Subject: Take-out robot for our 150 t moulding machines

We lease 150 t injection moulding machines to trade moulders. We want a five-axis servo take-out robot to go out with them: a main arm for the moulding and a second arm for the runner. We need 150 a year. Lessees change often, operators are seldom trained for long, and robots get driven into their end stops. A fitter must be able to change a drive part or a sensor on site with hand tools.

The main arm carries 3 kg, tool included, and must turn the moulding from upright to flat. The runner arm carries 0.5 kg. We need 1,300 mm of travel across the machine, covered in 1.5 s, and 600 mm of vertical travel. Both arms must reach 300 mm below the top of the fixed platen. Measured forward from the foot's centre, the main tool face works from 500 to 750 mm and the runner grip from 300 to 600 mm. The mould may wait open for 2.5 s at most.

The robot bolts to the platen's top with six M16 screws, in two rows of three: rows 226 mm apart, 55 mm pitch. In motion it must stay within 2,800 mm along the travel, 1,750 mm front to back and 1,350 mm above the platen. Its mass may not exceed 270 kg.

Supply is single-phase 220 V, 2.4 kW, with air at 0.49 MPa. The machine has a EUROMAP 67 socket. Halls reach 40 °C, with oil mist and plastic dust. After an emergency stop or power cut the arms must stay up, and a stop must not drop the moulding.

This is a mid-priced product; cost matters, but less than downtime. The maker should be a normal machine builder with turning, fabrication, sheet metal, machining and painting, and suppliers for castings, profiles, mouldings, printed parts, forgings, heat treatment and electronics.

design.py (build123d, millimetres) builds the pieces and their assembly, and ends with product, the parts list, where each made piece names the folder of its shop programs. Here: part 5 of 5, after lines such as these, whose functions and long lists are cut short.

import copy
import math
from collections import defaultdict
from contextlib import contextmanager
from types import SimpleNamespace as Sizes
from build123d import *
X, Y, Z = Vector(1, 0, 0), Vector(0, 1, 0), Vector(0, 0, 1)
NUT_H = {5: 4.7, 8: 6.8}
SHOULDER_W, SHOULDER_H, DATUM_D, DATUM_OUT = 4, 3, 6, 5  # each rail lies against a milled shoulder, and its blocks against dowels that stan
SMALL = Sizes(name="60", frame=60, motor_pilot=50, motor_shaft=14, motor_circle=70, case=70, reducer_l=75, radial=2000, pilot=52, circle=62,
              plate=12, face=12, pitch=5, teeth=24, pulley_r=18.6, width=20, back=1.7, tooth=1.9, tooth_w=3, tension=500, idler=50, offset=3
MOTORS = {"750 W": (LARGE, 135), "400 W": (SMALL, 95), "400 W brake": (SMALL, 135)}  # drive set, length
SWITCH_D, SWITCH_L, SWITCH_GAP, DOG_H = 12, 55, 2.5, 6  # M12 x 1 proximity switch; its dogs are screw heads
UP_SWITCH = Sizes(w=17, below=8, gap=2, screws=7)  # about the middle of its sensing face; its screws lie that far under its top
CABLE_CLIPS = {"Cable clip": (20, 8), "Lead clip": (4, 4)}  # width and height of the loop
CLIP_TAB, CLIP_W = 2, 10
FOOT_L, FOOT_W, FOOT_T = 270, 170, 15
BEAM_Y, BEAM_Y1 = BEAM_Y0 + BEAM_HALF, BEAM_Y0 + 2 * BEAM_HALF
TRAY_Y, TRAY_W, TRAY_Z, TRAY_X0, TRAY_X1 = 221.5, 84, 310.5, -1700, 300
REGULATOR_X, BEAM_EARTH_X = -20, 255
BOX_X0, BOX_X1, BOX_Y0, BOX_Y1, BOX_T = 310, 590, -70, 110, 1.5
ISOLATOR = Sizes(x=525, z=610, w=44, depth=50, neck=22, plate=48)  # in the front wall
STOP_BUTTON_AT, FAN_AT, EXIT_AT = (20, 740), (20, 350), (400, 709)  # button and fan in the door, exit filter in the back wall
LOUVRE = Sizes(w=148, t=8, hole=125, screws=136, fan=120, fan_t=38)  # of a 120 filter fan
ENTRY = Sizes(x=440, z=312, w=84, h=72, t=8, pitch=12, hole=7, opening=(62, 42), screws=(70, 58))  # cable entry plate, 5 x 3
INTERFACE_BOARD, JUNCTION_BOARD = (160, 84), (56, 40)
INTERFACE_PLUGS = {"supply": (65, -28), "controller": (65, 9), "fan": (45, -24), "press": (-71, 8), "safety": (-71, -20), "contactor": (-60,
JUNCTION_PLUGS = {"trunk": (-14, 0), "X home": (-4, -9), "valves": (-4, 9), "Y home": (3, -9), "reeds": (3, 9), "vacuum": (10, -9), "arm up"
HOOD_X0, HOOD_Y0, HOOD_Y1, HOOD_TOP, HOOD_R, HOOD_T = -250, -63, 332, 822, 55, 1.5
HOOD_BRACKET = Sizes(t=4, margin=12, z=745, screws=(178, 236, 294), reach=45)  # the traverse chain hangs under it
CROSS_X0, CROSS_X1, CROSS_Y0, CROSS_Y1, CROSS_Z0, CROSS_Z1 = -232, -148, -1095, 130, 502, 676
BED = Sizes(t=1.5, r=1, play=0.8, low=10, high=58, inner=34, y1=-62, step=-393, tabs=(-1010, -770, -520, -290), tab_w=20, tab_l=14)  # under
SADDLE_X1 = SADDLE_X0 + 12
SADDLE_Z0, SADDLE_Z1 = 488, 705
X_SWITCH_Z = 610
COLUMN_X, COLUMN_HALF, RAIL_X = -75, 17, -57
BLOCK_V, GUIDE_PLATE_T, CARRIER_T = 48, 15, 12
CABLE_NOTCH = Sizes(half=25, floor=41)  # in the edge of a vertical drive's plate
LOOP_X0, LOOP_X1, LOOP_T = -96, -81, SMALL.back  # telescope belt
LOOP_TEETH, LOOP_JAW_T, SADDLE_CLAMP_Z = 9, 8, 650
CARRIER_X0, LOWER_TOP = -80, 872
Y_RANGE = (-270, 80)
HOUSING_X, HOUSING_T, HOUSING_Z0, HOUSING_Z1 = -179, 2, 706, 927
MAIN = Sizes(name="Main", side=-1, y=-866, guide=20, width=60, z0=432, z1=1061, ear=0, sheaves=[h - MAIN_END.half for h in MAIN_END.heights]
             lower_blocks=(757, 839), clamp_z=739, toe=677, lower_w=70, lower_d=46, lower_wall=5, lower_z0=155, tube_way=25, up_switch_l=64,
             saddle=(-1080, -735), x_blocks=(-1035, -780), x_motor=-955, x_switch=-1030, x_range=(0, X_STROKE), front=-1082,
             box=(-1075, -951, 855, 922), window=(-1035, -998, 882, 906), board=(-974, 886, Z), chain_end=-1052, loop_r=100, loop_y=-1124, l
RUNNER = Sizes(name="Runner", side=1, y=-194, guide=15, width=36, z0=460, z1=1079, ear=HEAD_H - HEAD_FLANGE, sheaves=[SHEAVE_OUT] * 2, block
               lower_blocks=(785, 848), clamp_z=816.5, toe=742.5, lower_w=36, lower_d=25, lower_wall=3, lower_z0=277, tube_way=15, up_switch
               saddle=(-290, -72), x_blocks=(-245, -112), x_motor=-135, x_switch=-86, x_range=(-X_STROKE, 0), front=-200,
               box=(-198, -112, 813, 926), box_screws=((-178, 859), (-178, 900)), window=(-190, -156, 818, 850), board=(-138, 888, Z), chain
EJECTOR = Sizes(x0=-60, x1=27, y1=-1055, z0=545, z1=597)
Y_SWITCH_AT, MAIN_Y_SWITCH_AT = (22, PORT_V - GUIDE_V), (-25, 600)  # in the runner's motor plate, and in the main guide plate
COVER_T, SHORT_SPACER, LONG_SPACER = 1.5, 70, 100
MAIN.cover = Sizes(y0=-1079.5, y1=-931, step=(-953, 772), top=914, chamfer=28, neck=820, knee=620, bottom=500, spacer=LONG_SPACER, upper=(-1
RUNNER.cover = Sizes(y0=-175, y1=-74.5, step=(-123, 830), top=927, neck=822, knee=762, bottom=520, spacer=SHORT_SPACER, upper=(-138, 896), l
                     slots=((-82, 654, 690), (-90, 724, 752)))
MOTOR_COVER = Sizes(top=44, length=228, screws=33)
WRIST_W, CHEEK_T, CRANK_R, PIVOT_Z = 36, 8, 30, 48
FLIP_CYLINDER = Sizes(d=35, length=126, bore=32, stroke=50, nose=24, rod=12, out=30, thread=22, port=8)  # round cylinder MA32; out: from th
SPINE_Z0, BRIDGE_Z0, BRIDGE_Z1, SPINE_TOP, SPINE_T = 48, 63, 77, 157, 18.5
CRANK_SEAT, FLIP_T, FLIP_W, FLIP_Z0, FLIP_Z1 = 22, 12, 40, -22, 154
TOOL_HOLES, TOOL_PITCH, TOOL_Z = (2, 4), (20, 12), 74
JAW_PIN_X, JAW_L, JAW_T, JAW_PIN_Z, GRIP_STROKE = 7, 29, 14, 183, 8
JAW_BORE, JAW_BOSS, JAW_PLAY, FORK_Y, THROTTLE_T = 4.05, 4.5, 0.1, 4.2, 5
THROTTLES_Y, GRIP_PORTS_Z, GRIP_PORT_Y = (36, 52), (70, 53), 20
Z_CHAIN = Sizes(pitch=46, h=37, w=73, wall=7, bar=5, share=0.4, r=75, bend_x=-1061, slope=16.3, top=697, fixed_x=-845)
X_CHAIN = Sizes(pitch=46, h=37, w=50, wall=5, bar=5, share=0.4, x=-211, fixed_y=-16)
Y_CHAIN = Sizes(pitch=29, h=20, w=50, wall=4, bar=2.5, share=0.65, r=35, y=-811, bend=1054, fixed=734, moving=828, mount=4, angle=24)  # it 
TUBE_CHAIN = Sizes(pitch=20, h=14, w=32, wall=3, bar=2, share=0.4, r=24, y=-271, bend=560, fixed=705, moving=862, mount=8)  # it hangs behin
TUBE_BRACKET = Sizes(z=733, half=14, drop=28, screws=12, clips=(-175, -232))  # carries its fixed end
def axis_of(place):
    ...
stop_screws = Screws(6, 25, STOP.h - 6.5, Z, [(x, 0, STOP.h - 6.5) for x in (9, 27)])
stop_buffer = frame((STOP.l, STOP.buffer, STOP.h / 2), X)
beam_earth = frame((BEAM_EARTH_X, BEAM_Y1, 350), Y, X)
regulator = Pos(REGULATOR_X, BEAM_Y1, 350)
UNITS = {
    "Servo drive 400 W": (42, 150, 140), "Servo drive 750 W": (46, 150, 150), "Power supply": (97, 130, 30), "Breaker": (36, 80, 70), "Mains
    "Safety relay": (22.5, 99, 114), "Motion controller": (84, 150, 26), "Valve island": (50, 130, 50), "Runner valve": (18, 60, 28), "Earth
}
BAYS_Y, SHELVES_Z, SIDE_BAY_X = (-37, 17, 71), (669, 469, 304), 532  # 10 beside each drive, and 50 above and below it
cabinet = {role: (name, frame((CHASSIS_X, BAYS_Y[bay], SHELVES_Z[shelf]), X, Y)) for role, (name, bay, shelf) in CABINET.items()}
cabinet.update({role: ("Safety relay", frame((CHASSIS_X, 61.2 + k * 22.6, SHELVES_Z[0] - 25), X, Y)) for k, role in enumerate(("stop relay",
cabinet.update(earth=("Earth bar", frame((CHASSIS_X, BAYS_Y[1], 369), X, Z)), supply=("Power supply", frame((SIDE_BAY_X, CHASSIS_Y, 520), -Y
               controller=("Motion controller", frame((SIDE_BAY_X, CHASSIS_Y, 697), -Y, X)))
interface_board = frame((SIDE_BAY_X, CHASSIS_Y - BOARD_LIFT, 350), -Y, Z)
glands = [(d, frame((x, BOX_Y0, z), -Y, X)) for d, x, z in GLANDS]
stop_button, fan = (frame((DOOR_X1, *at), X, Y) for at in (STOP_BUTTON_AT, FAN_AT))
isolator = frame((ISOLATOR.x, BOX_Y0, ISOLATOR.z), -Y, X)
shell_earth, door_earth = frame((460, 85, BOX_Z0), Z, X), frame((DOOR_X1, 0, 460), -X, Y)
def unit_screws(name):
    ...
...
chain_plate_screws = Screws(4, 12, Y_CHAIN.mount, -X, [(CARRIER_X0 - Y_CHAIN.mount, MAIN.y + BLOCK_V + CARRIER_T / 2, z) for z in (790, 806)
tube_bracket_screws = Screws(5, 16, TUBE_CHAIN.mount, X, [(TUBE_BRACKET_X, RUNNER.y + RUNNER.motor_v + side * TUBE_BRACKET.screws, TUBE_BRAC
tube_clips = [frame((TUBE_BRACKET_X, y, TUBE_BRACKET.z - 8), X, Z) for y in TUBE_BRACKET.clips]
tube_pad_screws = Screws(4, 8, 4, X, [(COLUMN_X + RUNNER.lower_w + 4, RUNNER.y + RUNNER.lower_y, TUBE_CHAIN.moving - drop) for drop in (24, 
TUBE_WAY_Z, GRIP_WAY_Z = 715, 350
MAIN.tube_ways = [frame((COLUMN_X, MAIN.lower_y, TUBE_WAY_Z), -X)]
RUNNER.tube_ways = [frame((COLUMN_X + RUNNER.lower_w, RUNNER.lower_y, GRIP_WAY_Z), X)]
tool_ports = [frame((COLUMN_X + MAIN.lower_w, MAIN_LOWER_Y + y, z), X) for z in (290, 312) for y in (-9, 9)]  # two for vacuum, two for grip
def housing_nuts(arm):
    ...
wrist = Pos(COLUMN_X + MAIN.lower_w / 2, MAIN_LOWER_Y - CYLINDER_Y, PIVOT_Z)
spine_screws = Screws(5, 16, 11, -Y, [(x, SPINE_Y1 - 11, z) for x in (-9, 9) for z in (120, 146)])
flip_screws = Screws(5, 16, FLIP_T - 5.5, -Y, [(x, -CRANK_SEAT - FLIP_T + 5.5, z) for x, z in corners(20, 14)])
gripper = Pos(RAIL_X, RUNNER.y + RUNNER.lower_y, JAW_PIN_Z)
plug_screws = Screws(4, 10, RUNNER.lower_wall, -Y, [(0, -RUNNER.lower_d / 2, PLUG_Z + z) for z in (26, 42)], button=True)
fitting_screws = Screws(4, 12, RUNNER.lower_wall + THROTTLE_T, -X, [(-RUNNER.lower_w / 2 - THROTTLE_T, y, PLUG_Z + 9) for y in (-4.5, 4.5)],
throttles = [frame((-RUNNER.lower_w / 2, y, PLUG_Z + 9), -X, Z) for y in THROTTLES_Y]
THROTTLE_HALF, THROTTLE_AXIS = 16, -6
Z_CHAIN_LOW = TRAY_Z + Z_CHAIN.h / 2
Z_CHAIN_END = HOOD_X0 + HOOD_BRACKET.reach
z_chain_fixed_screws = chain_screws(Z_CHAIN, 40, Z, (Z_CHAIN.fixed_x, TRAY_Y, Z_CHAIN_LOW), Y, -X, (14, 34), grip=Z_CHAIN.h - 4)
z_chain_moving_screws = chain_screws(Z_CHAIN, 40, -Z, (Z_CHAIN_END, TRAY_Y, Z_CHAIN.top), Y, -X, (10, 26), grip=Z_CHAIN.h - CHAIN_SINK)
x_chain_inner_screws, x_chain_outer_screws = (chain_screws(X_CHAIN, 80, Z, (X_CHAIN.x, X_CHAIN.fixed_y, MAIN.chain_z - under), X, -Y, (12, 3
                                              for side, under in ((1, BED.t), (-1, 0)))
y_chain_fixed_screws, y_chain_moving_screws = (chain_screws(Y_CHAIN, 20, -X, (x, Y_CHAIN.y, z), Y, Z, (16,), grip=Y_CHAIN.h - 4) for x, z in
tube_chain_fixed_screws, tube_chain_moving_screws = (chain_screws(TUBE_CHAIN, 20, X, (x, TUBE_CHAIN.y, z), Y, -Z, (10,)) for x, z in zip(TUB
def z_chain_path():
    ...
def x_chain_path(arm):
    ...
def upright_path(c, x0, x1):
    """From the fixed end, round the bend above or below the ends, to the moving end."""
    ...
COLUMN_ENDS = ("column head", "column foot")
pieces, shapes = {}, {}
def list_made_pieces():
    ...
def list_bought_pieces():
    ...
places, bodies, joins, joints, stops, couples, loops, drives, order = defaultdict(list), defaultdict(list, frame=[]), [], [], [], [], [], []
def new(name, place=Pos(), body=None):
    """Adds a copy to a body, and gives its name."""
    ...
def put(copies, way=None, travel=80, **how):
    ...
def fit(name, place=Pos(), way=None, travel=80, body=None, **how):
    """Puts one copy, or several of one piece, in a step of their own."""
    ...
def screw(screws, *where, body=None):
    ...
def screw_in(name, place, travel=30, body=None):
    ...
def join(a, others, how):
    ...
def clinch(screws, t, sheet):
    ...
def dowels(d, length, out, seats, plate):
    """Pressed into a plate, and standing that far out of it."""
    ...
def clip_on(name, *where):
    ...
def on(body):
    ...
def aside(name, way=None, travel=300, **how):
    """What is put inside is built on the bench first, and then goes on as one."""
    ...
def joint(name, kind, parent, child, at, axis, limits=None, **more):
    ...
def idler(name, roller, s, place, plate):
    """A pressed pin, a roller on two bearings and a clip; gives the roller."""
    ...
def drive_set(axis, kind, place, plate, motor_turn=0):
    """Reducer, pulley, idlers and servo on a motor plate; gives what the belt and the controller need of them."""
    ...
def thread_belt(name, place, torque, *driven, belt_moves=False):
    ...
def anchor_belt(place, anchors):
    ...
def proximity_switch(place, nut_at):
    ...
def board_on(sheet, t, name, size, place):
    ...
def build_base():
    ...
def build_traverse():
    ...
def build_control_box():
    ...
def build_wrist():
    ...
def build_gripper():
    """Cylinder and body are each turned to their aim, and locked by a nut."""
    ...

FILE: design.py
def build_arm(arm, x_axis, y_axis):
    """Column, lower arm, guide plate and saddle, put together from the inside out; gives the crosswise drive."""
    o, front, label = arm.origin, arm.side * Y, arm.name.lower()
    saddle, stage, lower = f"{label} saddle", f"{label} column", f"{label} lower arm"
    with on(stage):
        fit(f"{arm.name} column", o)
        for rail in arm.rails:
            screw_in(f"{arm.name} rail", o * rail)
        screw(arm.rail_screws, o)
        screw(arm.dogs, o)
        for blocks, body in ((arm.front_blocks, saddle), (arm.back_blocks, lower)):
            for place in blocks:
                fit(f"Guide block {arm.guide}", o * place, Z, 560, body)
        sheaves = []
        for foot, ((_, place), which, name) in enumerate(zip(arm.ends, ("upper", "lower"), COLUMN_ENDS)):
            with aside(f"{label} {which} end", axis_of(place), 60):
                end = fit(f"{arm.name} {name}", o * place)
                for buffer in end_buffers(arm, foot):
                    screw_in("Buffer", o * place * buffer)
                sheaves.append(idler(f"{y_axis} {which} sheave", "Sheave", SMALL, o * place * sheave_pin(arm, foot), end))
            screw(end_screws_of(arm), o * place)
        loop = fit(f"{arm.name} telescope belt", o, in_place="threaded")
        if arm is MAIN:
            covers = [o * place * sheave_pin(arm, foot) for foot, (_, place) in enumerate(arm.ends)]
            fit("Sheave cover", covers, -X, 40)
            screw(sheave_cover_screws, *covers)
    with on(lower):
        with aside(f"{label} carrier", -front, 80):
            dowels(DATUM_D, 16, DATUM_OUT, [o * place for place in arm.lower_dowels], fit(f"{arm.name} carrier", o))
        screw(arm.carrier_screws, o)
        carrier_clamp = fit("Carrier clamp", o * arm.carrier_clamp, -X)
        screw(carrier_clamp_screws, o * arm.carrier_clamp)
        jack = o * arm.carrier_clamp * puller_axis(-arm.side)
        fit("Belt puller", o * arm.puller, -front, 40)
        fit("Thin nut M8", jack, -front, 40)
        screw(puller_screw, jack)
        fit("Clamp jaw", [o * arm.carrier_clamp, o * arm.puller], front, 10)
        screw(jaw_screws, o * arm.carrier_clamp, o * arm.puller)
        with aside(lower, -front, 100):
            tube = fit(f"{arm.name} lower arm", o)
            for place in arm.tube_ways:
                join(tube, screw_in(f"{arm.name} grommet", o * place), "snap")
            screw_in("Flag", arm.flag)
            screw(flag_screws, arm.flag)
            if arm is MAIN:
                fit("Tool port", tool_ports, X, 20)
            else:
                fit("Tube pad", Pos(), X, 20)
                screw(tube_pad_screws)
            with aside("wrist" if arm is MAIN else "gripper", -Z, 120):
                build_wrist() if arm is MAIN else build_gripper()
            if arm is MAIN:
                screw(spine_screws, wrist)
                fit("Flip plate", wrist, -Y, body="flip plate")
                screw(flip_screws, wrist, body="flip plate")
            else:
                screw(plug_screws, gripper)
                fit("Throttle plate", gripper, -X)
                screw(fitting_screws, gripper)
                fit("Throttle", [gripper * p for p in throttles], X, 20)
                fit("Lock nut M8", [gripper * p * Pos(0, 0, THROTTLE_T) for p in throttles], -X, 20)
        screw(arm.lower_screws, o)
        if arm is MAIN:
            for name, screws in (("Chain plate", chain_plate_screws), ("Upright chain moving run", y_chain_moving_screws)):
                fit(name, Pos(), -X, 40)
                screw(screws)
            foot = o * arm.ends[1][1]
            with on(stage):
                with aside("foot plate", -Z, 30):
                    fit("Sheave guard", foot)
                    screw_in("Buffer", foot * foot_catch)
                screw(foot_plate_screws, foot)
        else:
            fit("Tube chain moving run", Pos(), X, 40)
            screw(tube_chain_moving_screws)
    with on(saddle):
        saddle_clamp = fit("Saddle clamp", o * arm.saddle_clamp, front)
        fit("Clamp jaw", o * arm.saddle_clamp, -front, 10)
        screw(jaw_screws, o * arm.saddle_clamp)
        with aside(f"{label} guide plate", front, 80):
            guide_plate = fit(f"{arm.name} guide plate", o)
            dowels(DATUM_D, 16, DATUM_OUT, [o * place for place in arm.guide_datums], guide_plate)
            dowels(8, 20, 8, [o * place for place in arm.plate_dowels], guide_plate)
            screw_in("Arm lock", o * arm.lock)
            fit("Thin nut M8", o * arm.lock * Pos(0, 0, -GUIDE_PLATE_T - 4), front, 25)
        screw(arm.guide_screws, o)
        with aside(f"{y_axis} drive", X, 80):
            y_drive = drive_set(y_axis, "400 W brake", o * arm.y_drive, fit(f"{arm.name} motor plate", o * arm.y_drive), 90)
            clip_on("Cable clip", o * arm.y_drive * notch_clip)
        screw(arm.y_plate_screws, o * arm.y_drive)
        proximity_switch(o * arm.y_switch_place, arm.y_switch_nut)
        if arm is MAIN:
            clip_on("Cable clip", guide_clip)
    with on(stage):
        thread_belt(f"{arm.name} belt", o * arm.belt, 1.27, y_drive, belt_moves=True)
        anchor_belt(o * arm.belt, [o * place for place in arm.anchors])
        for jack in arm.jacks:
            screw(jack, o)
    with on(saddle):
        with aside(f"{label} saddle plate", -X):
            dowels(DATUM_D, 16, DATUM_OUT, arm.saddle_datums, fit(f"{arm.name} saddle plate"))
            fit("Saddle striker", arm.striker, -X)
            screw(striker_saddle_screws, arm.striker)
            if arm is RUNNER:
                for name in ("Switch pad", "Up switch"):
                    screw_in(name, arm.up_switch)
                screw(arm.up_screws, arm.up_switch)
            fit("Guide block 20", arm.saddle_blocks, -X)
            screw(arm.saddle_screws)
            clip_on("Lead clip", *arm.lead_clips)
            fit(f"Cover spacer {arm.cover.spacer}", arm.saddle_spacers.places, X, 20)
            screw_in(*arm.valve)
            screw(unit_screws(arm.valve[0]), arm.valve[1])
            proximity_switch(arm.x_switch_place, SADDLE_X1 - arm.x_switch_place.position.X)
        screw(arm.plate_screws, o)
        screw(saddle_clamp_screws, o * arm.saddle_clamp)
        with aside(f"{x_axis} drive", Z, 60):
            x_drive = drive_set(x_axis, "400 W", arm.x_drive, fit("X motor plate", arm.x_drive), arm.plug_turn)
        screw(x_plate_screws, arm.x_drive)
        if arm is MAIN:
            screw_in("Buffer", saddle_buffer)
            fit("Chain foot", Pos(), -X)
            screw(chain_foot_screws)
            fit("Upright chain fixed run", Pos(), -X)
            screw(y_chain_fixed_screws)
            with aside("arm-up switch", Y, 80):
                fit("Switch plate")
                screw_in("Long up switch", arm.up_switch)
                screw(arm.up_screws, arm.up_switch)
            screw(switch_plate_screws)
        else:
            for name, screws in (("Tube bracket", tube_bracket_screws), ("Tube chain fixed run", tube_chain_fixed_screws)):
                fit(name, Pos(), X, 40)
                screw(screws)
            clip_on("Cable clip", *tube_clips)
    # The saddles share their rails: the controller keeps the sum of their travels under 420, and a buffer stands between them
    joint(x_axis, "slide", "carriage", saddle, (CROSS_X1, sum(arm.x_blocks) / 2, X_SWITCH_Z), Y, arm.x_range)
    axis_at = (o * Pos((LOOP_X0 + LOOP_X1) / 2, 0, SADDLE_CLAMP_Z)).position
    joint(y_axis, "slide", saddle, stage, axis_at, Z, Y_RANGE)
    joint(f"{y_axis} telescope", "slide", stage, lower, axis_at, Z, Y_RANGE)
    couples.append({"follows": f"{y_axis} telescope", "drive": y_axis, "ratio": 1, "between": [carrier_clamp, saddle_clamp], "belt": loop})
    couples.append({"follows": f"{y_axis} lower sheave", "drive": f"{y_axis} upper sheave", "between": sheaves[::-1], "belt": loop})
    return x_drive


def build_housing(arm):
    label = arm.name.lower()
    with on(f"{label} saddle"):
        with aside(f"{label} housing", path=[[0, -8, 0], [-8, 0, 0], [0, 0, 500]]):
            housing = fit(f"{arm.name} housing")
            for screws in housing_nuts(arm):
                clinch(screws, HOUSING_T, housing)
            join(housing, screw_in(f"{arm.name} housing grommet", arm.window_place, 20), "snap")
            fit(f"Cover spacer {SHORT_SPACER}", arm.wall_spacers.places, X, 20)
            board_on(housing, HOUSING_T, "Junction board", JUNCTION_BOARD, arm.board_place)
            if arm is MAIN:
                for name, way, screws in (("Ejector", Y, ejector_screws), ("Box shelf", -X, arm.shelf_screws)):
                    fit(name, Pos(), way)
                    screw(screws)
            else:
                fit("Box spacer", runner_spacers.places, -X, 20)
        screw(housing_screws, arm.x_drive)
        if arm is MAIN:
            screw(shield_screws)
            fit("Trough", Pos(), -X)
            screw(trough_screws)
        else:
            screw(flange_screws, arm.x_drive)


def build_crosswise():
    with on("carriage"):
        with aside("crosswise beam", Z):
            dowels(8, 20, 8, cross_dowels, fit("Riser"))
            fit("Crosswise beam", Pos(), Z)
            screw(cross_screws)
            fit("Crosswise rail", x_rails, X)
            screw(x_rail_screws)
            screw(x_dogs)
            fit("Side cover", Pos(), -X)
            screw(side_screws)
            fit("Belt post", Pos(), Z)
            screw(post_screws)
            with aside("crosswise stop", X, 80):
                fit("Stop block", x_stop)
                screw_in("Buffer", x_stop * stop_buffer)
            screw(stop_screws, x_stop)
            with aside("chain bed", Z, 80):
                clinch(x_chain_outer_screws, BED.t, fit("Chain bed"))
            screw(bed_screws)
        screw(riser_screws)
        x_drives = []
        for arm, x_axis, y_axis in ((RUNNER, "X2", "Y2"), (MAIN, "X1", "Y1")):
            with aside(f"{arm.name.lower()} arm", -Y, 1200):
                x_drives.append(build_arm(arm, x_axis, y_axis))
                build_housing(arm)
        thread_belt("Crosswise belt", x_belt, 1.27, *x_drives)
        anchor_belt(x_belt, x_anchors)
        with aside("crosswise end", -Y):
            fit("Crosswise end")
            screw_in("Buffer", x_end_buffer)
        for screws in (cross_end_screws, *x_jacks):
            screw(screws)
        fit("End cap", Pos(), -Y)
        for screws in cap_screws:
            fit("Cap sleeve", screws.places, axis_of(screws.places[0]), 10)
            screw(screws)


def close_saddle(arm):
    """Junction box and covers go on over the cables."""
    fit(f"{arm.name} junction box", Pos(), -X)
    screw(arm.junction_screws)
    if arm is MAIN:
        fit("Main cover", Pos(), X, 200)
    else:
        with aside("runner cover", path=[[0, 45, 0], [0, 0, 450]]):
            join(fit("Runner cover"), fit("Runner cover end", Pos(), Y, 20), "weld")  # TIG, stitched
    screw(arm.cover_screws)
    fit("Motor cover", arm.origin * arm.motor_cover, X, MOTOR_COVER.length + 10)
    for screws in motor_cover_screws:
        screw(screws, arm.origin * arm.motor_cover)


def lay_chains():
    for arm in (MAIN, RUNNER):
        put([new(f"{arm.name} chain fixed run", body="carriage"), new(f"{arm.name} chain moving run", body=f"{arm.name.lower()} saddle")], path=[[0, 0, BED.high + 2], [-100, 0, 0]])
    with on("runner saddle"):
        fit("Chain shelf", runner_shelf, -X, 120)
        screw(RUNNER.shelf_screws)
    for arm in (MAIN, RUNNER):
        with on(f"{arm.name.lower()} saddle"):
            screw(arm.chain_screws)
            close_saddle(arm)
    with on("carriage"):
        screw(x_chain_inner_screws)
        screw(x_chain_outer_screws)
        with aside("hood", Z, 500):
            hood, front, back = fit("Hood"), fit("Hood front", Pos(), -Y), fit("Hood back", Pos(), Y)
            join(hood, [front, back], "weld")  # TIG, ground flush and polished
            clinch(hatch_screws, HOOD_T, back)
            fit("Hood bracket", Pos(), X, 20)
            screw(hood_bracket_screws)
        for screws in hood_screws:
            screw(screws)
    put([new("Traverse chain fixed run"), new("Traverse chain moving run", body="carriage")], path=[[-HOOD_BRACKET.reach - 10, 0, 0], [0, 0, 100]])
    screw(z_chain_fixed_screws)
    with on("carriage"):
        fit(z_chain_moving_screws.name, z_chain_moving_screws.places, path=[[0, 0, -50], [HOOD_BRACKET.reach + 20, 0, 0], [0, 200, 0]])  # through the hatch
        fit("Hood hatch", Pos(), Y, 30)
        screw(hatch_screws)


def copies(name):
    shape = shapes[name]()
    return [place * shape for place in places[name]]



POWER, ENCODER, TRUNK, AIR = (7, "#e2711d rubber"), (6, "#2f7d4f rubber"), (7, "#77797d rubber"), (8, "#2a6fd6 plastic")
LEAD, TUBE, MAINS, EARTH = (3.5, "black rubber"), (4, "black plastic"), (5, "#5a3a22 rubber"), (3.5, "#9ab83a rubber")
cables = []


def leg(body, d, *points):
    """A cable's way over one body: straight between the points, and bent round each with a radius of four diameters, if there is room."""
    spots = [Vector(p) for p in points]
    ways = [(b - a).normalized() for a, b in zip(spots, spots[1:])]
    legs = [4 * d * math.tan(math.radians(a.get_angle(b)) / 2) for a, b in zip(ways, ways[1:])]
    shares = [min(1, ((b - a).length - 0.5) / (before + after + 1e-9)) for a, b, before, after in zip(spots, spots[1:], [0, *legs], [*legs, 0])]
    through = [(spots[0], ways[0])]
    for spot, before, after, length, share in zip(spots[1:], ways, ways[1:], legs, map(min, shares, shares[1:])):
        through += [(spot - before * length * share, before), (spot + after * length * share, after)]
    return [(body, spot, way) for spot, way in (*through, (spots[-1], ways[-1]))]


def in_chain(path, place, fixed, moving, lift):
    """Through the middle of each link at which a chain's path turns; place puts a point of the path into space."""
    ways = [(b - a).normalized() for a, b in zip(path, path[1:])]
    turning = [k for k in range(1, len(ways) - 1) if ways[k].dot(ways[k - 1]) < 0.999 or ways[k].dot(ways[k + 1]) < 0.999]
    spots = [(fixed, path[0], ways[0]), *[(moving, (path[k] + path[k + 1]) / 2, ways[k]) for k in turning]]
    return [(body, place(spot + Z.cross(way) * lift), place(way) - place(Vector())) for body, spot, way in spots]


def cable(kind, *legs):
    through = [[body, [round(v, 2) for v in spot], [round(v, 4) for v in way]] for part in legs for body, spot, way in part]
    cables.append({"d": kind[0], "finish": kind[1], "through": through})


def wire(kind, body, *points):
    cable(kind, leg(body, kind[0], *points))


def terminal(unit, row, across=0):
    name, place = unit
    return (place * Pos(across, row * UNITS[name][1] / 5, UNITS[name][2])).position


def board_plug(name):
    return (interface_board * Pos(*INTERFACE_PLUGS[name], 8)).position


def to_lane(point, lane):
    """From a terminal in the control box to a lane in x before the drives; those on the back wall come forward first."""
    if point.X > lane and point.Y > 60:
        return [point, (point.X, 45, point.Z), (lane, 45, point.Z)][:3 if point.X > lane + 40 else 2]
    return [point, (lane, point.Y, point.Z)]


def link(kind, start, end, lane=479):
    wire(kind, "frame", *to_lane(start, lane), *to_lane(end, lane)[::-1])


def out_of_box(start, column, layer, y):
    """From a terminal down before the drives, and through its hole in the entry plate."""
    x, z, lane = ENTRY.x + ENTRY.pitch * column, ENTRY.z - ENTRY.pitch * layer, 500 + 4 * column
    if start.Z < SHELVES_Z[1] - 50 and start.X > lane - 20:
        return [start, (start.X, 10, start.Z), (x, 10, z), (x, y, z)]
    return [*to_lane(start, lane), (lane + 10, 10, z), (x, 10, z), (x, y, z)]


def over_hinge(kind, k, feed, low, *tail):
    """A lead to the door hangs in a long bow beside the hinges, and twists there as the door swings; k counts the leads from the hinges."""
    y, x = 62 - 5 * k, BOX_X1 - 6
    cable(kind, leg("frame", kind[0], *feed, (x - 50, y, 772), (x, y, 772), (x, y, 740), (x - 10, y, 720)), leg("door", kind[0], (x - 10, y, 515), (x, y, 495), (x, y, low), *tail))


def to_stop_button(k, feed):
    x, y, z = stop_button.position + Vector(-32, 6 * (k - 1), -10)
    over_hinge(LEAD, k, feed, 430 + 5 * k, (x, y, 430 + 5 * k), (x, y, z))

def wire_control_box():
    def at(role, row, across=0):
        return terminal(cabinet[role], row, across)

    (_, mains), (_, machine), (_, pendant) = glands
    x, y, z = mains.position
    wire((19, "#e6e8e4 rubber"), "frame", (x - 10, y - 115, z - 110), (x, y - 115, z), (x, y + 9, z))
    end, earth = at("breaker", 2), at("earth", 2)
    inlet, outlet = ((isolator * Pos(side * 10, -ISOLATOR.w / 2 - 8, -30)).position for side in (-1, 1))
    wire(MAINS, "frame", (x, y + 9, z), (x, y + 32, z), (x + 45, y + 32, z), (x + 45, y + 32, 375), (inlet.X, inlet.Y, 375), inlet)
    wire(MAINS, "frame", outlet, (outlet.X, outlet.Y, 395), (490, end.Y, 395), (490, end.Y, end.Z), end)
    wire(EARTH, "frame", (x - 5, y + 9, z + 5), (x - 5, y + 40, z + 5), (x - 5, earth.Y - 15, earth.Z), (earth.X + 30, earth.Y, earth.Z), earth)
    link(MAINS, at("breaker", -2), at("filter", -2), 423)
    link(MAINS, at("filter", 2), at("contactor", 2), 428)
    link(MAINS, at("filter", 1), at("supply", -2, -30))
    link(MAINS, at("contactor", -2, -15), at("X2", -2, 14))
    link(LEAD, at("contactor", 1, -18), at("Y2", 0, 16))  # 24 V for the two brakes
    link(LEAD, at("Y2", 0, -16), at("Y1", 0, 16))
    chain = ("X2", "Y2", "Y1", "X1", "Z")
    for a, b in zip(chain, chain[1:]):
        link(MAINS, at(a, 2, -14), at(b, 2, 7), 488)
        for across in (14, 7):  # bus lead, and the lead of the safe-torque-off inputs
            link(LEAD, at(a, 1, -across), at(b, 1, across), 483)
    for start, end in ((at("Z", 0, 16), at("controller", 1)), (at("supply", 2, -8), at("controller", -2)), (at("supply", 1, -8), board_plug("supply")), (at("contactor", 0, -18), board_plug("contactor")),
                       (at("controller", -2, 25), board_plug("controller")), (at("stop relay", 1), at("guard relay", -1)), (at("guard relay", 0), at("Z", 1, -14)),
                       (at("stop relay", -2), board_plug("safety")), (at("stop relay", -1), at("contactor", 2, 15))):
        link(LEAD, start, end)
    link(EARTH, at("Y2", 0), at("earth", 1))
    to_stop_button(0, [*to_lane(at("stop relay", 2), 479), (479, 62, 772)])
    start = board_plug("fan")
    over_hinge(LEAD, 4, [start, (start.X, 42, start.Z), (500, 42, 450), (500, 42, 772)], FAN_AT[1] + LOUVRE.fan // 2)
    for k, (gland, drop, end, branches) in enumerate(((machine, 100, board_plug("press"), (at("stop relay", 0), at("guard relay", 2))), (pendant, 60, at("controller", 2, -30), ())), 1):
        x, y, z = gland.position
        fork = Vector(x + 15, y + 62, z + 60)
        wire((9, "#33302c rubber"), "frame", (x, y - 85, z - drop), (x, y - 85, z), (x, fork.Y, z), fork)
        turn = [fork + Z * 40, (end.X, 45, fork.Z + 40), (end.X, 45, end.Z)] if end.Z < fork.Z else [fork + Z * 40, (end.X, 20, end.Z)]
        wire(TRUNK, "frame", fork, *turn, end)
        for branch in branches:  # the pairs of the stop and guard circuits
            wire(LEAD, "frame", fork, (fork.X, fork.Y, branch.Z), (479, branch.Y, branch.Z), branch)
        to_stop_button(k, [fork, (fork.X, fork.Y, 680), (490, 62 - 5 * k, 730), (490, 62 - 5 * k, 772)])


def lug_end(place):
    return (place * Pos(16, 0, 2)).position


def wire_earths():
    """From the earth bar to the box, to its door, and out to the traverse beam; and the lead of the pressure switch."""
    shell, door = (lug_end(place * Pos(0, 0, BOX_T + NUT_H[5])) for place in (shell_earth, door_earth))
    start = terminal(cabinet["earth"], -1)
    wire(EARTH, "frame", start, (440, start.Y, start.Z), (510, 30, shell.Z + 20), (510, shell.Y - 20, shell.Z), (495, shell.Y, shell.Z), shell)
    start = terminal(cabinet["earth"], -2)
    over_hinge(EARTH, 3, [start, (495, start.Y, start.Z), (495, 47, 772)], door.Z, door)
    start, beam, y = terminal(cabinet["earth"], 0), lug_end(beam_earth), BOX_Y1 + 35
    x, z = ENTRY.x, ENTRY.z - ENTRY.pitch
    wire(EARTH, "frame", start, (x, start.Y, start.Z), (x, start.Y, z), (x, y, z), (x, y, 275), (295, y, 275), (295, BEAM_Y1 + 12, beam.Z), beam)
    end, y = regulator.position + Vector(20, 38, 8), y + 15
    wire(LEAD, "frame", *out_of_box(terminal(cabinet["controller"], 0, -25), -2, 1, y), (370, y, z), (330, y, end.Z), (end.X + 120, y, end.Z), (end.X + 40, end.Y, end.Z), end)


def along_traverse(d, column, layer, start=None):
    """From a terminal in the control box, or from the regulator, along the tray and through the chain to the hood; gives the legs and the last point."""
    y, z = TRAY_Y + 10 * column, Z_CHAIN_LOW - 8.5 * layer
    if start is None:
        x, side, level = REGULATOR_X - 20, BEAM_Y1 + 26 + 4.5 * layer, regulator.position.Z
        feed = [(x, side, level), (x - 60, side, level), (x - 240, y, level), (x - 400, y, level), (x - 560, y, z)]
    else:
        feed = [*out_of_box(start, column, layer, y), (TRAY_X1 + 15, y, z)]
    chain = in_chain(z_chain_path(), lambda p: Vector(p.X, y, p.Y), "frame", "carriage", 8.5 * layer)
    return leg("frame", d, *feed, (Z_CHAIN.fixed_x + 60, y, z)) + chain, Vector(Z_CHAIN_END, y, Z_CHAIN.top + 8.5 * layer)


def along_crosswise(d, arm, column, layer, start):
    """Through the hood and an arm's chain to its junction box."""
    x, z, saddle = X_CHAIN.x + 1 + 8.5 * column, arm.chain_z - 4.25 * layer, f"{arm.name.lower()} saddle"
    lane = start.X + 50 + start.Y - TRAY_Y
    hood = leg("carriage", d, start, (lane, start.Y, start.Z), (lane, 165, start.Z), (x, 85, z), (x, 20, z))
    chain = in_chain(x_chain_path(arm), lambda p: Vector(x, p.X, p.Y), "carriage", saddle, 4.25 * layer)
    return hood + chain, Vector(x, arm.chain_end - 10, arm.chain_z + 2 * arm.loop_r + 4.25 * layer)


def motor_plug(kind, place, turn, encoder):
    s, length = MOTORS[kind]
    return (place * Rot(0, 0, turn) * Pos(s.frame / 2 + 12, 0, s.face + s.reducer_l + length - (12 if encoder else 39))).position


def to_y_motor(arm, kind):
    """Through the clip in the motor plate's notch, and along the motor under its cover to a plug; or under the reducer to the runner's home switch."""
    s, length = MOTORS["400 W brake"]
    end, clip, plug = s.face + s.reducer_l + length, CABLE_NOTCH.floor + 5, s.frame / 2 + 7
    u, way = {POWER: (-4, [(-4, clip, 120), (-4, plug, 150), (-4, plug, end - 50)]), ENCODER: (3.5, [(3.5, clip, 90), (28, plug, 150), (28, plug, end - 12), (8, plug, end - 12)]),
              LEAD: (9.5, [(9.5, clip, 30), (44, 22, 60), (44, Y_SWITCH_AT[1], 72), (*Y_SWITCH_AT, 72), (*Y_SWITCH_AT, 49.5)])}[kind]
    return [(arm.origin * arm.y_drive * Pos(*point)).position for point in ((u, clip, -107 if arm is MAIN else -62), *way)]


def junction_plug(arm, name):
    return (arm.board_place * Pos(*JUNCTION_PLUGS[name], 7)).position


def wire_traverse():
    servo = cabinet["Z"]
    for kind, layer in ((POWER, -1), (ENCODER, 0)):
        legs, start = along_traverse(kind[0], 2, layer, terminal(servo, layer - 1))
        end = motor_plug("750 W", z_drive, 90, kind is ENCODER)
        cable(kind, legs, leg("carriage", kind[0], start, (end.X, start.Y, start.Z), (end.X, end.Y + 40, end.Z), end))
    legs, start = along_traverse(LEAD[0], 2, 1, board_plug("home"))
    home, zone = (switch_tail(place) for place in z_switches)
    fork = home + Vector(-40, 50, 110)
    cable(LEAD, legs, leg("carriage", LEAD[0], start, (fork.X, start.Y, start.Z), fork))
    for end in (home, zone):
        wire(LEAD, "carriage", fork, fork - Z * 30, end + Z * 30, end)


def in_main_cover(kind, motor, way, z, layer):
    """From the housing's window to a motor or to the valve island."""
    if motor == "X":
        end = motor_plug("400 W", MAIN.x_drive, MAIN.plug_turn, kind is ENCODER)
        return [(end.X, way, z), (end.X, way, end.Z), end] if kind is POWER else [(end.X, way, z - 8), end]
    if motor == "Y":
        lane, tail = -134 + 5 * layer, to_y_motor(MAIN, kind)
        return [(lane, way, z), (lane, way, 815), (-98 + 4 * layer, way + 8, 765), (tail[0].X, tail[0].Y - 6, 705), *tail]
    x, y, top = valve_top(MAIN)
    return [(-150, way, z), (-150, way, 815), (x - 12, way, 745), (x, y, top + 30), (x, y, top)]


def in_runner_cover(kind, motor, way, z, layer, column):
    """From the housing's window up and over the crosswise motor, and down behind it."""
    lane, over, back = -138 - 9 * layer, 913 + 7 * column, -86
    rise = [(lane, way, z), (lane, way, over)]
    if motor == "X":
        x, y, level = motor_plug("400 W", RUNNER.x_drive, RUNNER.plug_turn, kind is ENCODER) - Y * 6
        return [*rise, (x, y, over), (x, y, level + 8)] if kind is ENCODER else [*rise, (x - 31, y + 2, over), (x - 31, y + 2, level), (x - 10, y + 2, level)]
    if motor == "Y":
        tail = to_y_motor(RUNNER, kind)
        return [*rise, (lane, back, over), (lane, back, 810), (tail[0].X, tail[0].Y, 735 + 8 * layer), *tail]
    x, y, top = valve_top(RUNNER)
    return [*rise, (lane + 8, back, over), (lane + 8, back, 815), (x, back, 765), (x, y, top + 35), (x, y, top)]


def valve_top(arm):
    name, place = arm.valve
    return (place * Pos(0, UNITS[name][1] / 2, UNITS[name][2] / 2)).position


def wire_arm(arm, x_servo, y_servo, first_column):
    """Power and encoder cables of both motors, the signal trunk and the air line."""
    saddle, main = f"{arm.name.lower()} saddle", arm is MAIN
    runs = ((POWER, "X", 1, -1), (ENCODER, "X", 1, 1), (POWER, "Y", 0, -1), (ENCODER, "Y", 0, 1), (AIR, None, -1, -1), (TRUNK, None, -1, 1))
    for k, (kind, motor, column, layer) in enumerate(runs):
        d = kind[0]
        source = terminal(x_servo if motor == "X" else y_servo, (kind is ENCODER) - 2, -10) if motor else None if kind is AIR else board_plug(arm.name)
        traverse, start = along_traverse(d, first_column + k % 2, k // 2 - 1, source)
        crosswise, (x, y, z) = along_crosswise(d, arm, column, layer, start)
        way = arm.window[1] - 21.5 - 8.5 * column
        if kind is TRUNK:
            end = junction_plug(arm, "trunk")
            inside = [(x, y + 40, z), end] if main else [(x, end.Y - 10, z), end]
        else:
            inside = [(x, way, z), *(in_main_cover(kind, motor, way, z, layer) if main else in_runner_cover(kind, motor, way, z, layer, column))]
        cable(kind, traverse, crosswise, leg(saddle, d, (x, y, z), *inside))


def from_junction_board(arm, name):
    """A lead from the junction board, out through the housing's window."""
    start = junction_plug(arm, name)
    y, z = arm.window[1] - 7, arm.window[2] + LEAD[0] * list(JUNCTION_PLUGS).index(name)
    return [start, (start.X - 18, start.Y, start.Z), (start.X - 18, y, z), (HOUSING_X + 16, y, z)]


def under_cover(arm, name):
    """A lead from the junction board down the inside of a saddle's cover, as far as the saddle's top."""
    lead, k = from_junction_board(arm, name), list(JUNCTION_PLUGS).index(name)
    if arm is MAIN:
        y = -1026 - 4 * k
        return [*lead, (-145, y, 850), (-122, y, 808), (-70, y, 712)]
    x, z = HOUSING_X + 16, 899 + 4 * k
    return [*lead, (x, -178, lead[-1][2] + 25), (x, -178, z), (x, -81, z), (x, -81, 815), (-56 - 3 * k, -81, 760)]


def switch_tail(place):
    return (place * Pos(0, 0, SWITCH_L + 22)).position


def up_switch_tail(arm):
    return (arm.up_switch * Pos(0, arm.up_switch_l - UP_SWITCH.below, UP_SWITCH.w / 2)).position


def wire_saddle(arm):
    saddle, main = f"{arm.name.lower()} saddle", arm is MAIN
    end = switch_tail(arm.x_switch_place)
    wire(LEAD, saddle, *under_cover(arm, "X home"), (end.X + 18, end.Y, end.Z + 50), (end.X + 18, end.Y, end.Z), end)
    end = terminal(arm.valve, 1, -6)
    wire(LEAD, saddle, *under_cover(arm, "valves"), (end.X + 15, end.Y, end.Z + 30), (end.X + 15, end.Y, end.Z), end)
    end = switch_tail(arm.origin * arm.y_switch_place)
    wire(LEAD, saddle, *under_cover(arm, "Y home"), *([(end.X, end.Y - 20, end.Z + 35), (end.X, end.Y - 20, end.Z), end] if main else to_y_motor(arm, LEAD)))


def down_main_arm(kind, k, feed, tail, inset=0):
    """Along the trough, through the upright chain and into the lower arm; k counts across the chain, and inset is toward the inside of its bend."""
    c, x0, x1, across, level = Y_CHAIN, Y_CHAIN_X[0] + inset, Y_CHAIN_X[1] - inset, 4.3 * (k - 2), trough_level(k)
    y, arm_y = c.y + across, MAIN_LOWER_Y + across
    trough = leg("main saddle", kind[0], *feed, (-97, -947, level), (-110, -922, level), (x0, -885, level), (x0, -855, level - 22), (x0, y, level - 22), (x0, y, c.fixed + 12))
    chain = in_chain(upright_path(c, *Y_CHAIN_X), lambda p: Vector(p.X, y, p.Y), "main saddle", "main saddle", -inset)[1:]
    way = TUBE_WAY_Z - inset
    cable(kind, trough, chain, leg("main lower arm", kind[0], (x1, y, c.moving), (x1, y, c.moving - 10), (x1, arm_y, c.moving - 50), (x1, arm_y, way), (tail[0][0], arm_y, way), *tail))


def trough_level(k):
    return 750 - 4.5 * k


def clip_centre(name, place):
    w, h = CABLE_CLIPS[name]
    return (place * Pos(CLIP_W / 2 + 1 + w / 2, 0, 1 + h / 2)).position


def wire_wrist():
    top, middle = PIVOT_Z + BRIDGE_Z1, wrist.position.X

    def from_valve(k, row, across):
        port = terminal(MAIN.valve, row, across)
        return [port, (port.X + 15 - 2 * row, port.Y, port.Z), (port.X + 15 - 2 * row, port.Y, 665), (-86, port.Y - 12, trough_level(k))]

    for k, (lane, z) in enumerate(((middle, top + FLIP_CYLINDER.length + 12), (middle + 24, top + FLIP_CYLINDER.port + 5))):
        down_main_arm(TUBE, k, from_valve(k, 0, 15 - 10 * k), [(lane, MAIN_LOWER_Y, 400), (lane, MAIN_LOWER_Y, z)])
    for k, port in enumerate(tool_ports[:2], 2):
        (x, y, z), start = (port * Pos(0, 0, -12)).position, Vector(10 * k - 58, MAIN.front + 14, EJECTOR.z1)
        down_main_arm(TUBE, k, [start, start + Z * 35, (-84, -1030, trough_level(k))], [(x - 18, y, 400), (x - 18, y, z), (x, y, z)])
    for k, port in enumerate(tool_ports[2:], 1):
        x, y, z = (port * Pos(0, 0, -12)).position
        down_main_arm(TUBE, k + 0.5, from_valve(k + 0.5, 1, 30 - 10 * k), [(x - 18, y, 400), (x - 18, y, z), (x, y, z)], inset=4.4)
    down_main_arm(LEAD, 4, [*under_cover(MAIN, "reeds")[:-1], (-90, -1030, trough_level(4))], [(middle - 22, MAIN_LOWER_Y, 400), (middle - 22, MAIN_LOWER_Y, top + 90)])
    for row, x, z in ((-2, -36, 560), (-1, -22, 580)):
        port, end = terminal(MAIN.valve, row), Vector(x, EJECTOR.y1, z)
        wire(TUBE, "main saddle", port, (x, port.Y, port.Z), (x, end.Y + 30, z), end)
    end = Vector(-50, MAIN.front + 14, EJECTOR.z1)
    wire(LEAD, "main saddle", *under_cover(MAIN, "vacuum"), end + Z * 40, end)
    end, (x, _, z), y, under = up_switch_tail(MAIN), clip_centre("Lead clip", MAIN.lead_clips[0]), -1010, SADDLE_Z0 - 12
    wire(LEAD, "main saddle", *under_cover(MAIN, "arm up"), (-94, y, 640), (-94, y, under), (x, y, under), (x, y + 4, z), (x, end.Y, z), (x, end.Y, under - 5), (end.X, end.Y, end.Z + 22), end)


def wire_gripper():
    """Two tubes and the lead of the reed switch go along the bracket and through the tube chain, and down inside the runner arm; the tubes go on through the flow controls to the cylinder."""
    c, (x0, x1), y, face = TUBE_CHAIN, TUBE_CHAIN_X, RUNNER.y + RUNNER.lower_y, COLUMN_X + RUNNER.lower_w
    for k, kind in enumerate((TUBE, TUBE, LEAD)):
        d, across = kind[0], 4.3 * (k - 1)
        side, link_y, level, out, slot_y = y + across, c.y + across, TUBE_BRACKET.z + 5.5 - across, face + 20 + 5 * (k % 2), -100
        if kind is TUBE:
            port = terminal(RUNNER.valve, -k - 1)
            feed = [port, (port.X + 16 + 5 * k, port.Y, port.Z), (port.X + 16 + 5 * k, slot_y, level)]
            inlet, outlet_end = ((gripper * throttles[k] * Pos(end * THROTTLE_HALF, 0, THROTTLE_AXIS)).position for end in (1, -1))
            port = gripper.position + Vector(0, GRIP_PORT_Y, GRIP_PORTS_Z[k])
            tail = [(out, side, GRIP_WAY_Z), (out, inlet.Y, inlet.Z + 22), (inlet.X, inlet.Y, inlet.Z + 22), inlet]
            wire(TUBE, "runner lower arm", outlet_end, (outlet_end.X, outlet_end.Y, port.Z), port)
        else:
            feed = [*under_cover(RUNNER, "reeds"), (-62, slot_y, level)]
            reed = gripper.position + Vector(9, 9, 60)
            tail = [(out - 4, side, GRIP_WAY_Z), (out - 4, y + 25, GRIP_WAY_Z - 25), (reed.X + 10, y + 22, RUNNER.lower_z0), (reed.X + 10, y + 22, reed.Z), reed]
        saddle = leg("runner saddle", d, *feed, (x0 - 1, slot_y, level), (x0 - 1, link_y, level), (x0, link_y, c.fixed))
        chain = in_chain(upright_path(c, x0, x1), lambda p: Vector(p.X, link_y, p.Y), "runner saddle", "runner column", 0)[1:]
        over, lane = LOWER_TOP + 20, RAIL_X + 8.5
        arm = leg("runner lower arm", d, (x1, link_y, c.moving - 20), (x1, link_y, c.moving), (x1, side, over), (lane, side, over), (lane, side, 720), (RAIL_X, side, 640), (RAIL_X, side, GRIP_WAY_Z), *tail)
        cable(kind, saddle, chain, arm)
    end, lead, clip = up_switch_tail(RUNNER), from_junction_board(RUNNER, "arm up"), clip_centre("Lead clip", RUNNER.lead_clips[0])
    wire(LEAD, "runner saddle", *lead, (HOUSING_X + 20, -186, lead[-1][2] - 15), (clip.X - 4, -192, 750), (clip.X, -204, clip.Z), (clip.X, -240, clip.Z), (clip.X, end.Y, end.Z + 30), (end.X, end.Y, end.Z + 30), end)


def lay_cables():
    wire_control_box()
    wire_earths()
    wire_traverse()
    wire_arm(MAIN, cabinet["X1"], cabinet["Y1"], -2)
    wire_arm(RUNNER, cabinet["X2"], cabinet["Y2"], 0)
    for arm in (MAIN, RUNNER):
        wire_saddle(arm)
    wire_wrist()
    wire_gripper()
    x, y, z = REGULATOR_X + 20, BEAM_Y1 + 26, regulator.position.Z
    wire(AIR, "frame", (x, y, z), (x + 50, y, z), (x + 50, y + 10, 180))


if __name__ == "__main__":
    list_made_pieces()
    list_bought_pieces()
    build_base()
    build_traverse()
    build_control_box()
    build_crosswise()
    lay_chains()
    lay_cables()
    assembly = Compound(children=[
        *copies("Foot"),  # Foot
        *copies("Base front web"),  # Base front web
        *copies("Base rib"),  # Base rib
        *copies("Base back web"),  # Base back web
        *copies("Base side"),  # Base side
        *copies("Base tip"),  # Base tip
        *copies("Base belly"),  # Base belly
        *copies("Base top"),  # Base top
        *copies("Base tail"),  # Base tail
        *copies("Traverse beam"),  # Traverse beam
        *copies("Dowel 8x20"),  # Dowel 8x20
        *copies("Traverse rail"),  # Traverse rail
        *copies("Carriage plate"),  # Carriage plate
        *copies("Dowel 6x16"),  # Dowel 6x16
        *copies("Guide block 25"),  # Guide block 25
        *copies("Striker"),  # Striker
        *copies("Reducer 80"),  # Reducer 80
        *copies("Reducer output 80"),  # Reducer output 80
        *copies("Reducer input 80"),  # Reducer input 80
        *copies("Pulley 80"),  # Pulley 80
        *copies("Shaft washer 80"),  # Shaft washer 80
        *copies("Idler pin 80"),  # Idler pin 80
        *copies("Idler 80"),  # Idler 80
        *copies("Inner ring 6902"),  # Inner ring 6902
        *copies("Outer ring 6902"),  # Outer ring 6902
        *copies("Clip 12"),  # Clip 12
        *copies("Servo 750 W"),  # Servo 750 W
        *copies("Rotor 750 W"),  # Rotor 750 W
        *copies("Proximity switch"),  # Proximity switch
        *copies("Lock nut M12"),  # Lock nut M12
        *copies("Traverse belt"),  # Traverse belt
        *copies("Belt bight 80"),  # Belt bight 80
        *copies("Traverse clamp block"),  # Traverse clamp block
        *copies("Traverse clamp plate"),  # Traverse clamp plate
        *copies("End plate"),  # End plate
        *copies("Jack stud"),  # Jack stud
        *copies("Nut M8"),  # Nut M8
        *copies("Stop block"),  # Stop block
        *copies("Ring lug"),  # Ring lug
        *copies("Short front panel"),  # Short front panel
        *copies("Long front panel"),  # Long front panel
        *copies("Regulator"),  # Regulator
        *copies("Tray bracket"),  # Tray bracket
        *copies("Chain tray"),  # Chain tray
        *copies("Clinch nut M4"),  # Clinch nut M4
        *copies("Traverse dog"),  # Traverse dog
        *copies("Zone cam"),  # Zone cam
        *copies("Buffer post"),  # Buffer post
        *copies("Shock absorber"),  # Shock absorber
        *copies("Shock rod"),  # Shock rod
        *copies("Stopper nut"),  # Stopper nut
        *copies("Shock nut"),  # Shock nut
        *copies("Box shell"),  # Box shell
        *copies("Box wall"),  # Box wall
        *copies("Lock keeper"),  # Lock keeper
        *copies("Hinge post"),  # Hinge post
        *copies("Clinch nut M5"),  # Clinch nut M5
        *copies("Chassis"),  # Chassis
        *copies("Standoff M3x14"),  # Standoff M3x14
        *copies("Interface board"),  # Interface board
        *copies("Motion controller"),  # Motion controller
        *copies("Power supply"),  # Power supply
        *copies("Earth bar"),  # Earth bar
        *copies("Safety relay"),  # Safety relay
        *copies("Contactor"),  # Contactor
        *copies("Breaker"),  # Breaker
        *copies("Mains filter"),  # Mains filter
        *copies("Servo drive 400 W"),  # Servo drive 400 W
        *copies("Servo drive 750 W"),  # Servo drive 750 W
        *copies("Exit filter"),  # Exit filter
        *copies("Entry plate"),  # Entry plate
        *copies("Gland M40"),  # Gland M40
        *copies("Lock nut M40"),  # Lock nut M40
        *copies("Gland M20"),  # Gland M20
        *copies("Lock nut M20"),  # Lock nut M20
        *copies("Isolator"),  # Isolator
        *copies("Isolator handle"),  # Isolator handle
        *copies("Nut M5"),  # Nut M5
        *copies("Box door"),  # Box door
        *copies("Hinge cap"),  # Hinge cap
        *copies("Door seal"),  # Door seal
        *copies("Fan"),  # Fan
        *copies("Stop button"),  # Stop button
        *copies("Lock nut M22"),  # Lock nut M22
        *copies("Lock case"),  # Lock case
        *copies("Lock insert"),  # Lock insert
        *copies("Lock cam"),  # Lock cam
        *copies("Hinge pin"),  # Hinge pin
        *copies("Riser"),  # Riser
        *copies("Crosswise beam"),  # Crosswise beam
        *copies("Crosswise rail"),  # Crosswise rail
        *copies("Side cover"),  # Side cover
        *copies("Belt post"),  # Belt post
        *copies("Buffer"),  # Buffer
        *copies("Chain bed"),  # Chain bed
        *copies("Runner column"),  # Runner column
        *copies("Runner rail"),  # Runner rail
        *copies("Guide block 15"),  # Guide block 15
        *copies("Runner column head"),  # Runner column head
        *copies("Idler pin 60"),  # Idler pin 60
        *copies("Sheave"),  # Sheave
        *copies("Inner ring 6900"),  # Inner ring 6900
        *copies("Outer ring 6900"),  # Outer ring 6900
        *copies("Clip 8"),  # Clip 8
        *copies("Runner column foot"),  # Runner column foot
        *copies("Runner telescope belt"),  # Runner telescope belt
        *copies("Runner carrier"),  # Runner carrier
        *copies("Carrier clamp"),  # Carrier clamp
        *copies("Belt puller"),  # Belt puller
        *copies("Thin nut M8"),  # Thin nut M8
        *copies("Clamp jaw"),  # Clamp jaw
        *copies("Runner lower arm"),  # Runner lower arm
        *copies("Runner grommet"),  # Runner grommet
        *copies("Flag"),  # Flag
        *copies("Tube pad"),  # Tube pad
        *copies("Grip cylinder"),  # Grip cylinder
        *copies("Grip rod"),  # Grip rod
        *copies("Lock nut M14"),  # Lock nut M14
        *copies("Gripper plug"),  # Gripper plug
        *copies("Gripper body"),  # Gripper body
        *copies("Jaw"),  # Jaw
        *copies("Dowel 4x22"),  # Dowel 4x22
        *copies("Counter jaw"),  # Counter jaw
        *copies("Throttle plate"),  # Throttle plate
        *copies("Throttle"),  # Throttle
        *copies("Lock nut M8"),  # Lock nut M8
        *copies("Tube chain moving run"),  # Tube chain moving run
        *copies("Saddle clamp"),  # Saddle clamp
        *copies("Runner guide plate"),  # Runner guide plate
        *copies("Arm lock"),  # Arm lock
        *copies("Runner motor plate"),  # Runner motor plate
        *copies("Reducer 60"),  # Reducer 60
        *copies("Reducer output 60"),  # Reducer output 60
        *copies("Reducer input 60"),  # Reducer input 60
        *copies("Pulley 60"),  # Pulley 60
        *copies("Shaft washer 60"),  # Shaft washer 60
        *copies("Idler 60"),  # Idler 60
        *copies("Servo 400 W brake"),  # Servo 400 W brake
        *copies("Rotor 400 W brake"),  # Rotor 400 W brake
        *copies("Cable clip"),  # Cable clip
        *copies("Runner belt"),  # Runner belt
        *copies("Belt bight 60"),  # Belt bight 60
        *copies("Belt anchor"),  # Belt anchor
        *copies("Belt plate"),  # Belt plate
        *copies("Runner saddle plate"),  # Runner saddle plate
        *copies("Saddle striker"),  # Saddle striker
        *copies("Switch pad"),  # Switch pad
        *copies("Up switch"),  # Up switch
        *copies("Guide block 20"),  # Guide block 20
        *copies("Lead clip"),  # Lead clip
        *copies("Cover spacer 70"),  # Cover spacer 70
        *copies("Runner valve"),  # Runner valve
        *copies("X motor plate"),  # X motor plate
        *copies("Servo 400 W"),  # Servo 400 W
        *copies("Rotor 400 W"),  # Rotor 400 W
        *copies("Tube bracket"),  # Tube bracket
        *copies("Tube chain fixed run"),  # Tube chain fixed run
        *copies("Runner housing"),  # Runner housing
        *copies("Runner housing grommet"),  # Runner housing grommet
        *copies("Standoff M3x10"),  # Standoff M3x10
        *copies("Junction board"),  # Junction board
        *copies("Box spacer"),  # Box spacer
        *copies("Main column"),  # Main column
        *copies("Main rail"),  # Main rail
        *copies("Main column head"),  # Main column head
        *copies("Main column foot"),  # Main column foot
        *copies("Main telescope belt"),  # Main telescope belt
        *copies("Sheave cover"),  # Sheave cover
        *copies("Main carrier"),  # Main carrier
        *copies("Main lower arm"),  # Main lower arm
        *copies("Main grommet"),  # Main grommet
        *copies("Tool port"),  # Tool port
        *copies("Wrist body"),  # Wrist body
        *copies("Flip cylinder"),  # Flip cylinder
        *copies("Flip rod"),  # Flip rod
        *copies("Rod nut"),  # Rod nut
        *copies("Yoke"),  # Yoke
        *copies("Crank"),  # Crank
        *copies("Dowel 12x50"),  # Dowel 12x50
        *copies("Dowel 8x24"),  # Dowel 8x24
        *copies("Left cheek"),  # Left cheek
        *copies("Inner ring 6901"),  # Inner ring 6901
        *copies("Outer ring 6901"),  # Outer ring 6901
        *copies("Right cheek"),  # Right cheek
        *copies("Dowel 5x50"),  # Dowel 5x50
        *copies("Flip plate"),  # Flip plate
        *copies("Chain plate"),  # Chain plate
        *copies("Upright chain moving run"),  # Upright chain moving run
        *copies("Sheave guard"),  # Sheave guard
        *copies("Main guide plate"),  # Main guide plate
        *copies("Main motor plate"),  # Main motor plate
        *copies("Main belt"),  # Main belt
        *copies("Main saddle plate"),  # Main saddle plate
        *copies("Cover spacer 100"),  # Cover spacer 100
        *copies("Valve island"),  # Valve island
        *copies("Chain foot"),  # Chain foot
        *copies("Upright chain fixed run"),  # Upright chain fixed run
        *copies("Switch plate"),  # Switch plate
        *copies("Long up switch"),  # Long up switch
        *copies("Main housing"),  # Main housing
        *copies("Main housing grommet"),  # Main housing grommet
        *copies("Ejector"),  # Ejector
        *copies("Box shelf"),  # Box shelf
        *copies("Trough"),  # Trough
        *copies("Crosswise belt"),  # Crosswise belt
        *copies("Crosswise end"),  # Crosswise end
        *copies("End cap"),  # End cap
        *copies("Cap sleeve"),  # Cap sleeve
        *copies("Main chain fixed run"),  # Main chain fixed run
        *copies("Main chain moving run"),  # Main chain moving run
        *copies("Runner chain fixed run"),  # Runner chain fixed run
        *copies("Runner chain moving run"),  # Runner chain moving run
        *copies("Chain shelf"),  # Chain shelf
        *copies("Main junction box"),  # Main junction box
        *copies("Main cover"),  # Main cover
        *copies("Motor cover"),  # Motor cover
        *copies("Runner junction box"),  # Runner junction box
        *copies("Runner cover"),  # Runner cover
        *copies("Runner cover end"),  # Runner cover end
        *copies("Hood"),  # Hood
        *copies("Hood front"),  # Hood front
        *copies("Hood back"),  # Hood back
        *copies("Hood bracket"),  # Hood bracket
        *copies("Traverse chain fixed run"),  # Traverse chain fixed run
        *copies("Traverse chain moving run"),  # Traverse chain moving run
        *copies("Hood hatch"),  # Hood hatch
        *copies("Screw M3x6"),  # Screw M3x6
        *copies("Button screw M3x12"),  # Button screw M3x12
        *copies("Screw M3x16"),  # Screw M3x16
        *copies("Button screw M3x25"),  # Button screw M3x25
        *copies("Screw M3x30"),  # Screw M3x30
        *copies("Button screw M4x6"),  # Button screw M4x6
        *copies("Button screw M4x8"),  # Button screw M4x8
        *copies("Screw M4x8"),  # Screw M4x8
        *copies("Button screw M4x10"),  # Button screw M4x10
        *copies("Button screw M4x12"),  # Button screw M4x12
        *copies("Screw M4x12"),  # Screw M4x12
        *copies("Button screw M4x16"),  # Button screw M4x16
        *copies("Screw M4x20"),  # Screw M4x20
        *copies("Screw M4x40"),  # Screw M4x40
        *copies("Screw M4x80"),  # Screw M4x80
        *copies("Button screw M5x8"),  # Button screw M5x8
        *copies("Button screw M5x12"),  # Button screw M5x12
        *copies("Screw M5x12"),  # Screw M5x12
        *copies("Button screw M5x16"),  # Button screw M5x16
        *copies("Screw M5x16"),  # Screw M5x16
        *copies("Screw M5x20"),  # Screw M5x20
        *copies("Screw M5x25"),  # Screw M5x25
        *copies("Screw M5x30"),  # Screw M5x30
        *copies("Screw M5x35"),  # Screw M5x35
        *copies("Screw M5x40"),  # Screw M5x40
        *copies("Screw M5x50"),  # Screw M5x50
        *copies("Screw M6x8"),  # Screw M6x8
        *copies("Screw M6x10"),  # Screw M6x10
        *copies("Screw M6x16"),  # Screw M6x16
        *copies("Screw M6x20"),  # Screw M6x20
        *copies("Screw M6x25"),  # Screw M6x25
        *copies("Screw M8x25"),  # Screw M8x25
        *copies("Screw M8x55"),  # Screw M8x55
        *copies("Screw M8x65"),  # Screw M8x65
        *copies("Screw M10x25"),  # Screw M10x25
        *copies("Screw M10x40"),  # Screw M10x40
    ])

    product = {
        "name": "Five-axis servo take-out robot RB 150",
        "yearly": 150,
        "part_of": "injection moulding machine",
        "stands": False,
        "mounted": ["Foot-1"],
        "edge": [0, -1, FOOT_W / 2 + 20],
        "pieces": pieces,
        "bodies": bodies,
        "joins": joins,
        "joints": joints,
        "stops": stops,
        "tolerances": {"together": [["Wrist body", "Left cheek"], ["Wrist body", "Right cheek"]]},
        "couples": couples,
        "loops": loops,
        "drives": drives,
        "tools": [{"on": "Flip plate-1", "at": list(wrist.position + Vector(0, -CRANK_SEAT - FLIP_T, TOOL_Z)), "payload_kg": 3},
                  {"on": "Gripper body-1", "at": list(gripper.position - Z * (JAW_L - 7)), "payload_kg": 0.5}],
        # Rails: 220 V 1-phase, 11 A, by the M40 gland to the main switch, breaker C16 and filter; from there the 24 V 4.5 A supply, and through the contactor the five drives.
        #   24 V feeds the controller (0.5 A) and, by the interface board's 4 A fuse, safety relays (0.35 A), fan (0.25 A), contactor coil (0.2 A), two brakes (0.3 A each), valves (0.1 A a coil) and sensors.
        #   Air: 0.49 MPa from the filter-regulator, one 8 mm tube to each saddle. The island works the wrist (5/3, closed centre), two vacuum and two grip circuits; the runner's valve its jaws.
        #   Earth: from the cord to the bar, and from there to the drives, box, door and traverse beam; carriage and saddles have theirs by the motors' cables, over seats left bare.
        # Motors: Z on the 750 W drive (16.5 A peak, capped at 600 N and 1.4 m/s); X1, X2, Y1, Y2 on 400 W drives (8.4 A peak). Each has a power cable 4 x 0.75 mm2 and a cable for its absolute encoder from its drive, both high-flex.
        #   The controller keeps the main arm to 8 m/s2 at the tool, up and down, which the wrist's cylinder can hold; a stop at full torque in mid-descent asks more than it has.
        #   A drive that loses its mains or its enable shorts the motor through its dynamic brake.
        # Brakes of Y1 and Y2: a pair in the motor's power cable, fed by RUN from the contactor's coil terminals and switched by the drive's brake relay.
        # Home and zone switches of Z: one lead to the interface board; pressure switch: to the controller. Home switches of X and Y, arm-up switch, reed and vacuum switches, valves:
        #   leads to the saddle's junction board, and one high-flex 20-core trunk from there to the interface board.
        # Stop, category 1: two channels run through the buttons of box and pendant and the moulding machine's stop pairs (EUROMAP 67 plug on its cable, M20 gland) to the stop relay; its guard pairs run to the guard relay.
        #   The buttons' other two contacts stop the moulding machine. The contacts of both relays lie in series. GO drops at once: the drives brake at full torque, Z at its cap, the wrist's valve shuts, and the releases open.
        #   RUN and both safe-torque-off channels drop 0.3 s later, with contactor and brakes. Only the pendant's reset key restarts, and only if the contactor's mirror contact is closed.
        #   The vacuum and grip valves stay fed, so nothing is dropped.
        # Mould area free: force-guided contacts for both arm-up switches in series, bridged by one for the zone switch; no program can close it.
        # Fan: on the interface board. Pendant: to the controller (M20 gland). Controller to drives: one bus lead from drive to drive.
        # Each line below is a whole cable or pair of wires, and tubes end at their fittings, whose passages are not drawn
        "cables": cables,
        "order": order,
        "show": [
            {"move": {"X1": 250, "X2": -100, "Y1": 60, "Y2": 60, "grip": GRIP_STROKE}, "seconds": 0.7},
            {"move": {"Y1": -240, "Y2": -240}, "seconds": 0.7},
            {"move": {"X1": 150, "X2": -40}, "seconds": 0.4},
            {"move": {"grip": 0}, "seconds": 0.2},
            {"move": {"X1": 230, "X2": -120}, "seconds": 0.4},
            {"move": {"Y1": 70, "Y2": 70}, "seconds": 0.7},
            {"move": {"Z": -760, "X1": 40, "X2": -220, "wrist": 90}, "seconds": 1.2},
            {"move": {"Y1": -200, "Y2": -80, "grip": GRIP_STROKE}, "seconds": 0.7},
            {"move": {"Y1": 70, "Y2": 70, "grip": 0}, "seconds": 0.6},
            {"move": {"Z": 0, "X1": 0, "X2": 0, "wrist": 0}, "seconds": 1.2},
            {"move": {"Y1": 0, "Y2": 0}, "seconds": 0.3},
        ],
        "spec": {
            "grams": 220000,
            "volts": 220,
            "watts": 2400,
        },
    }
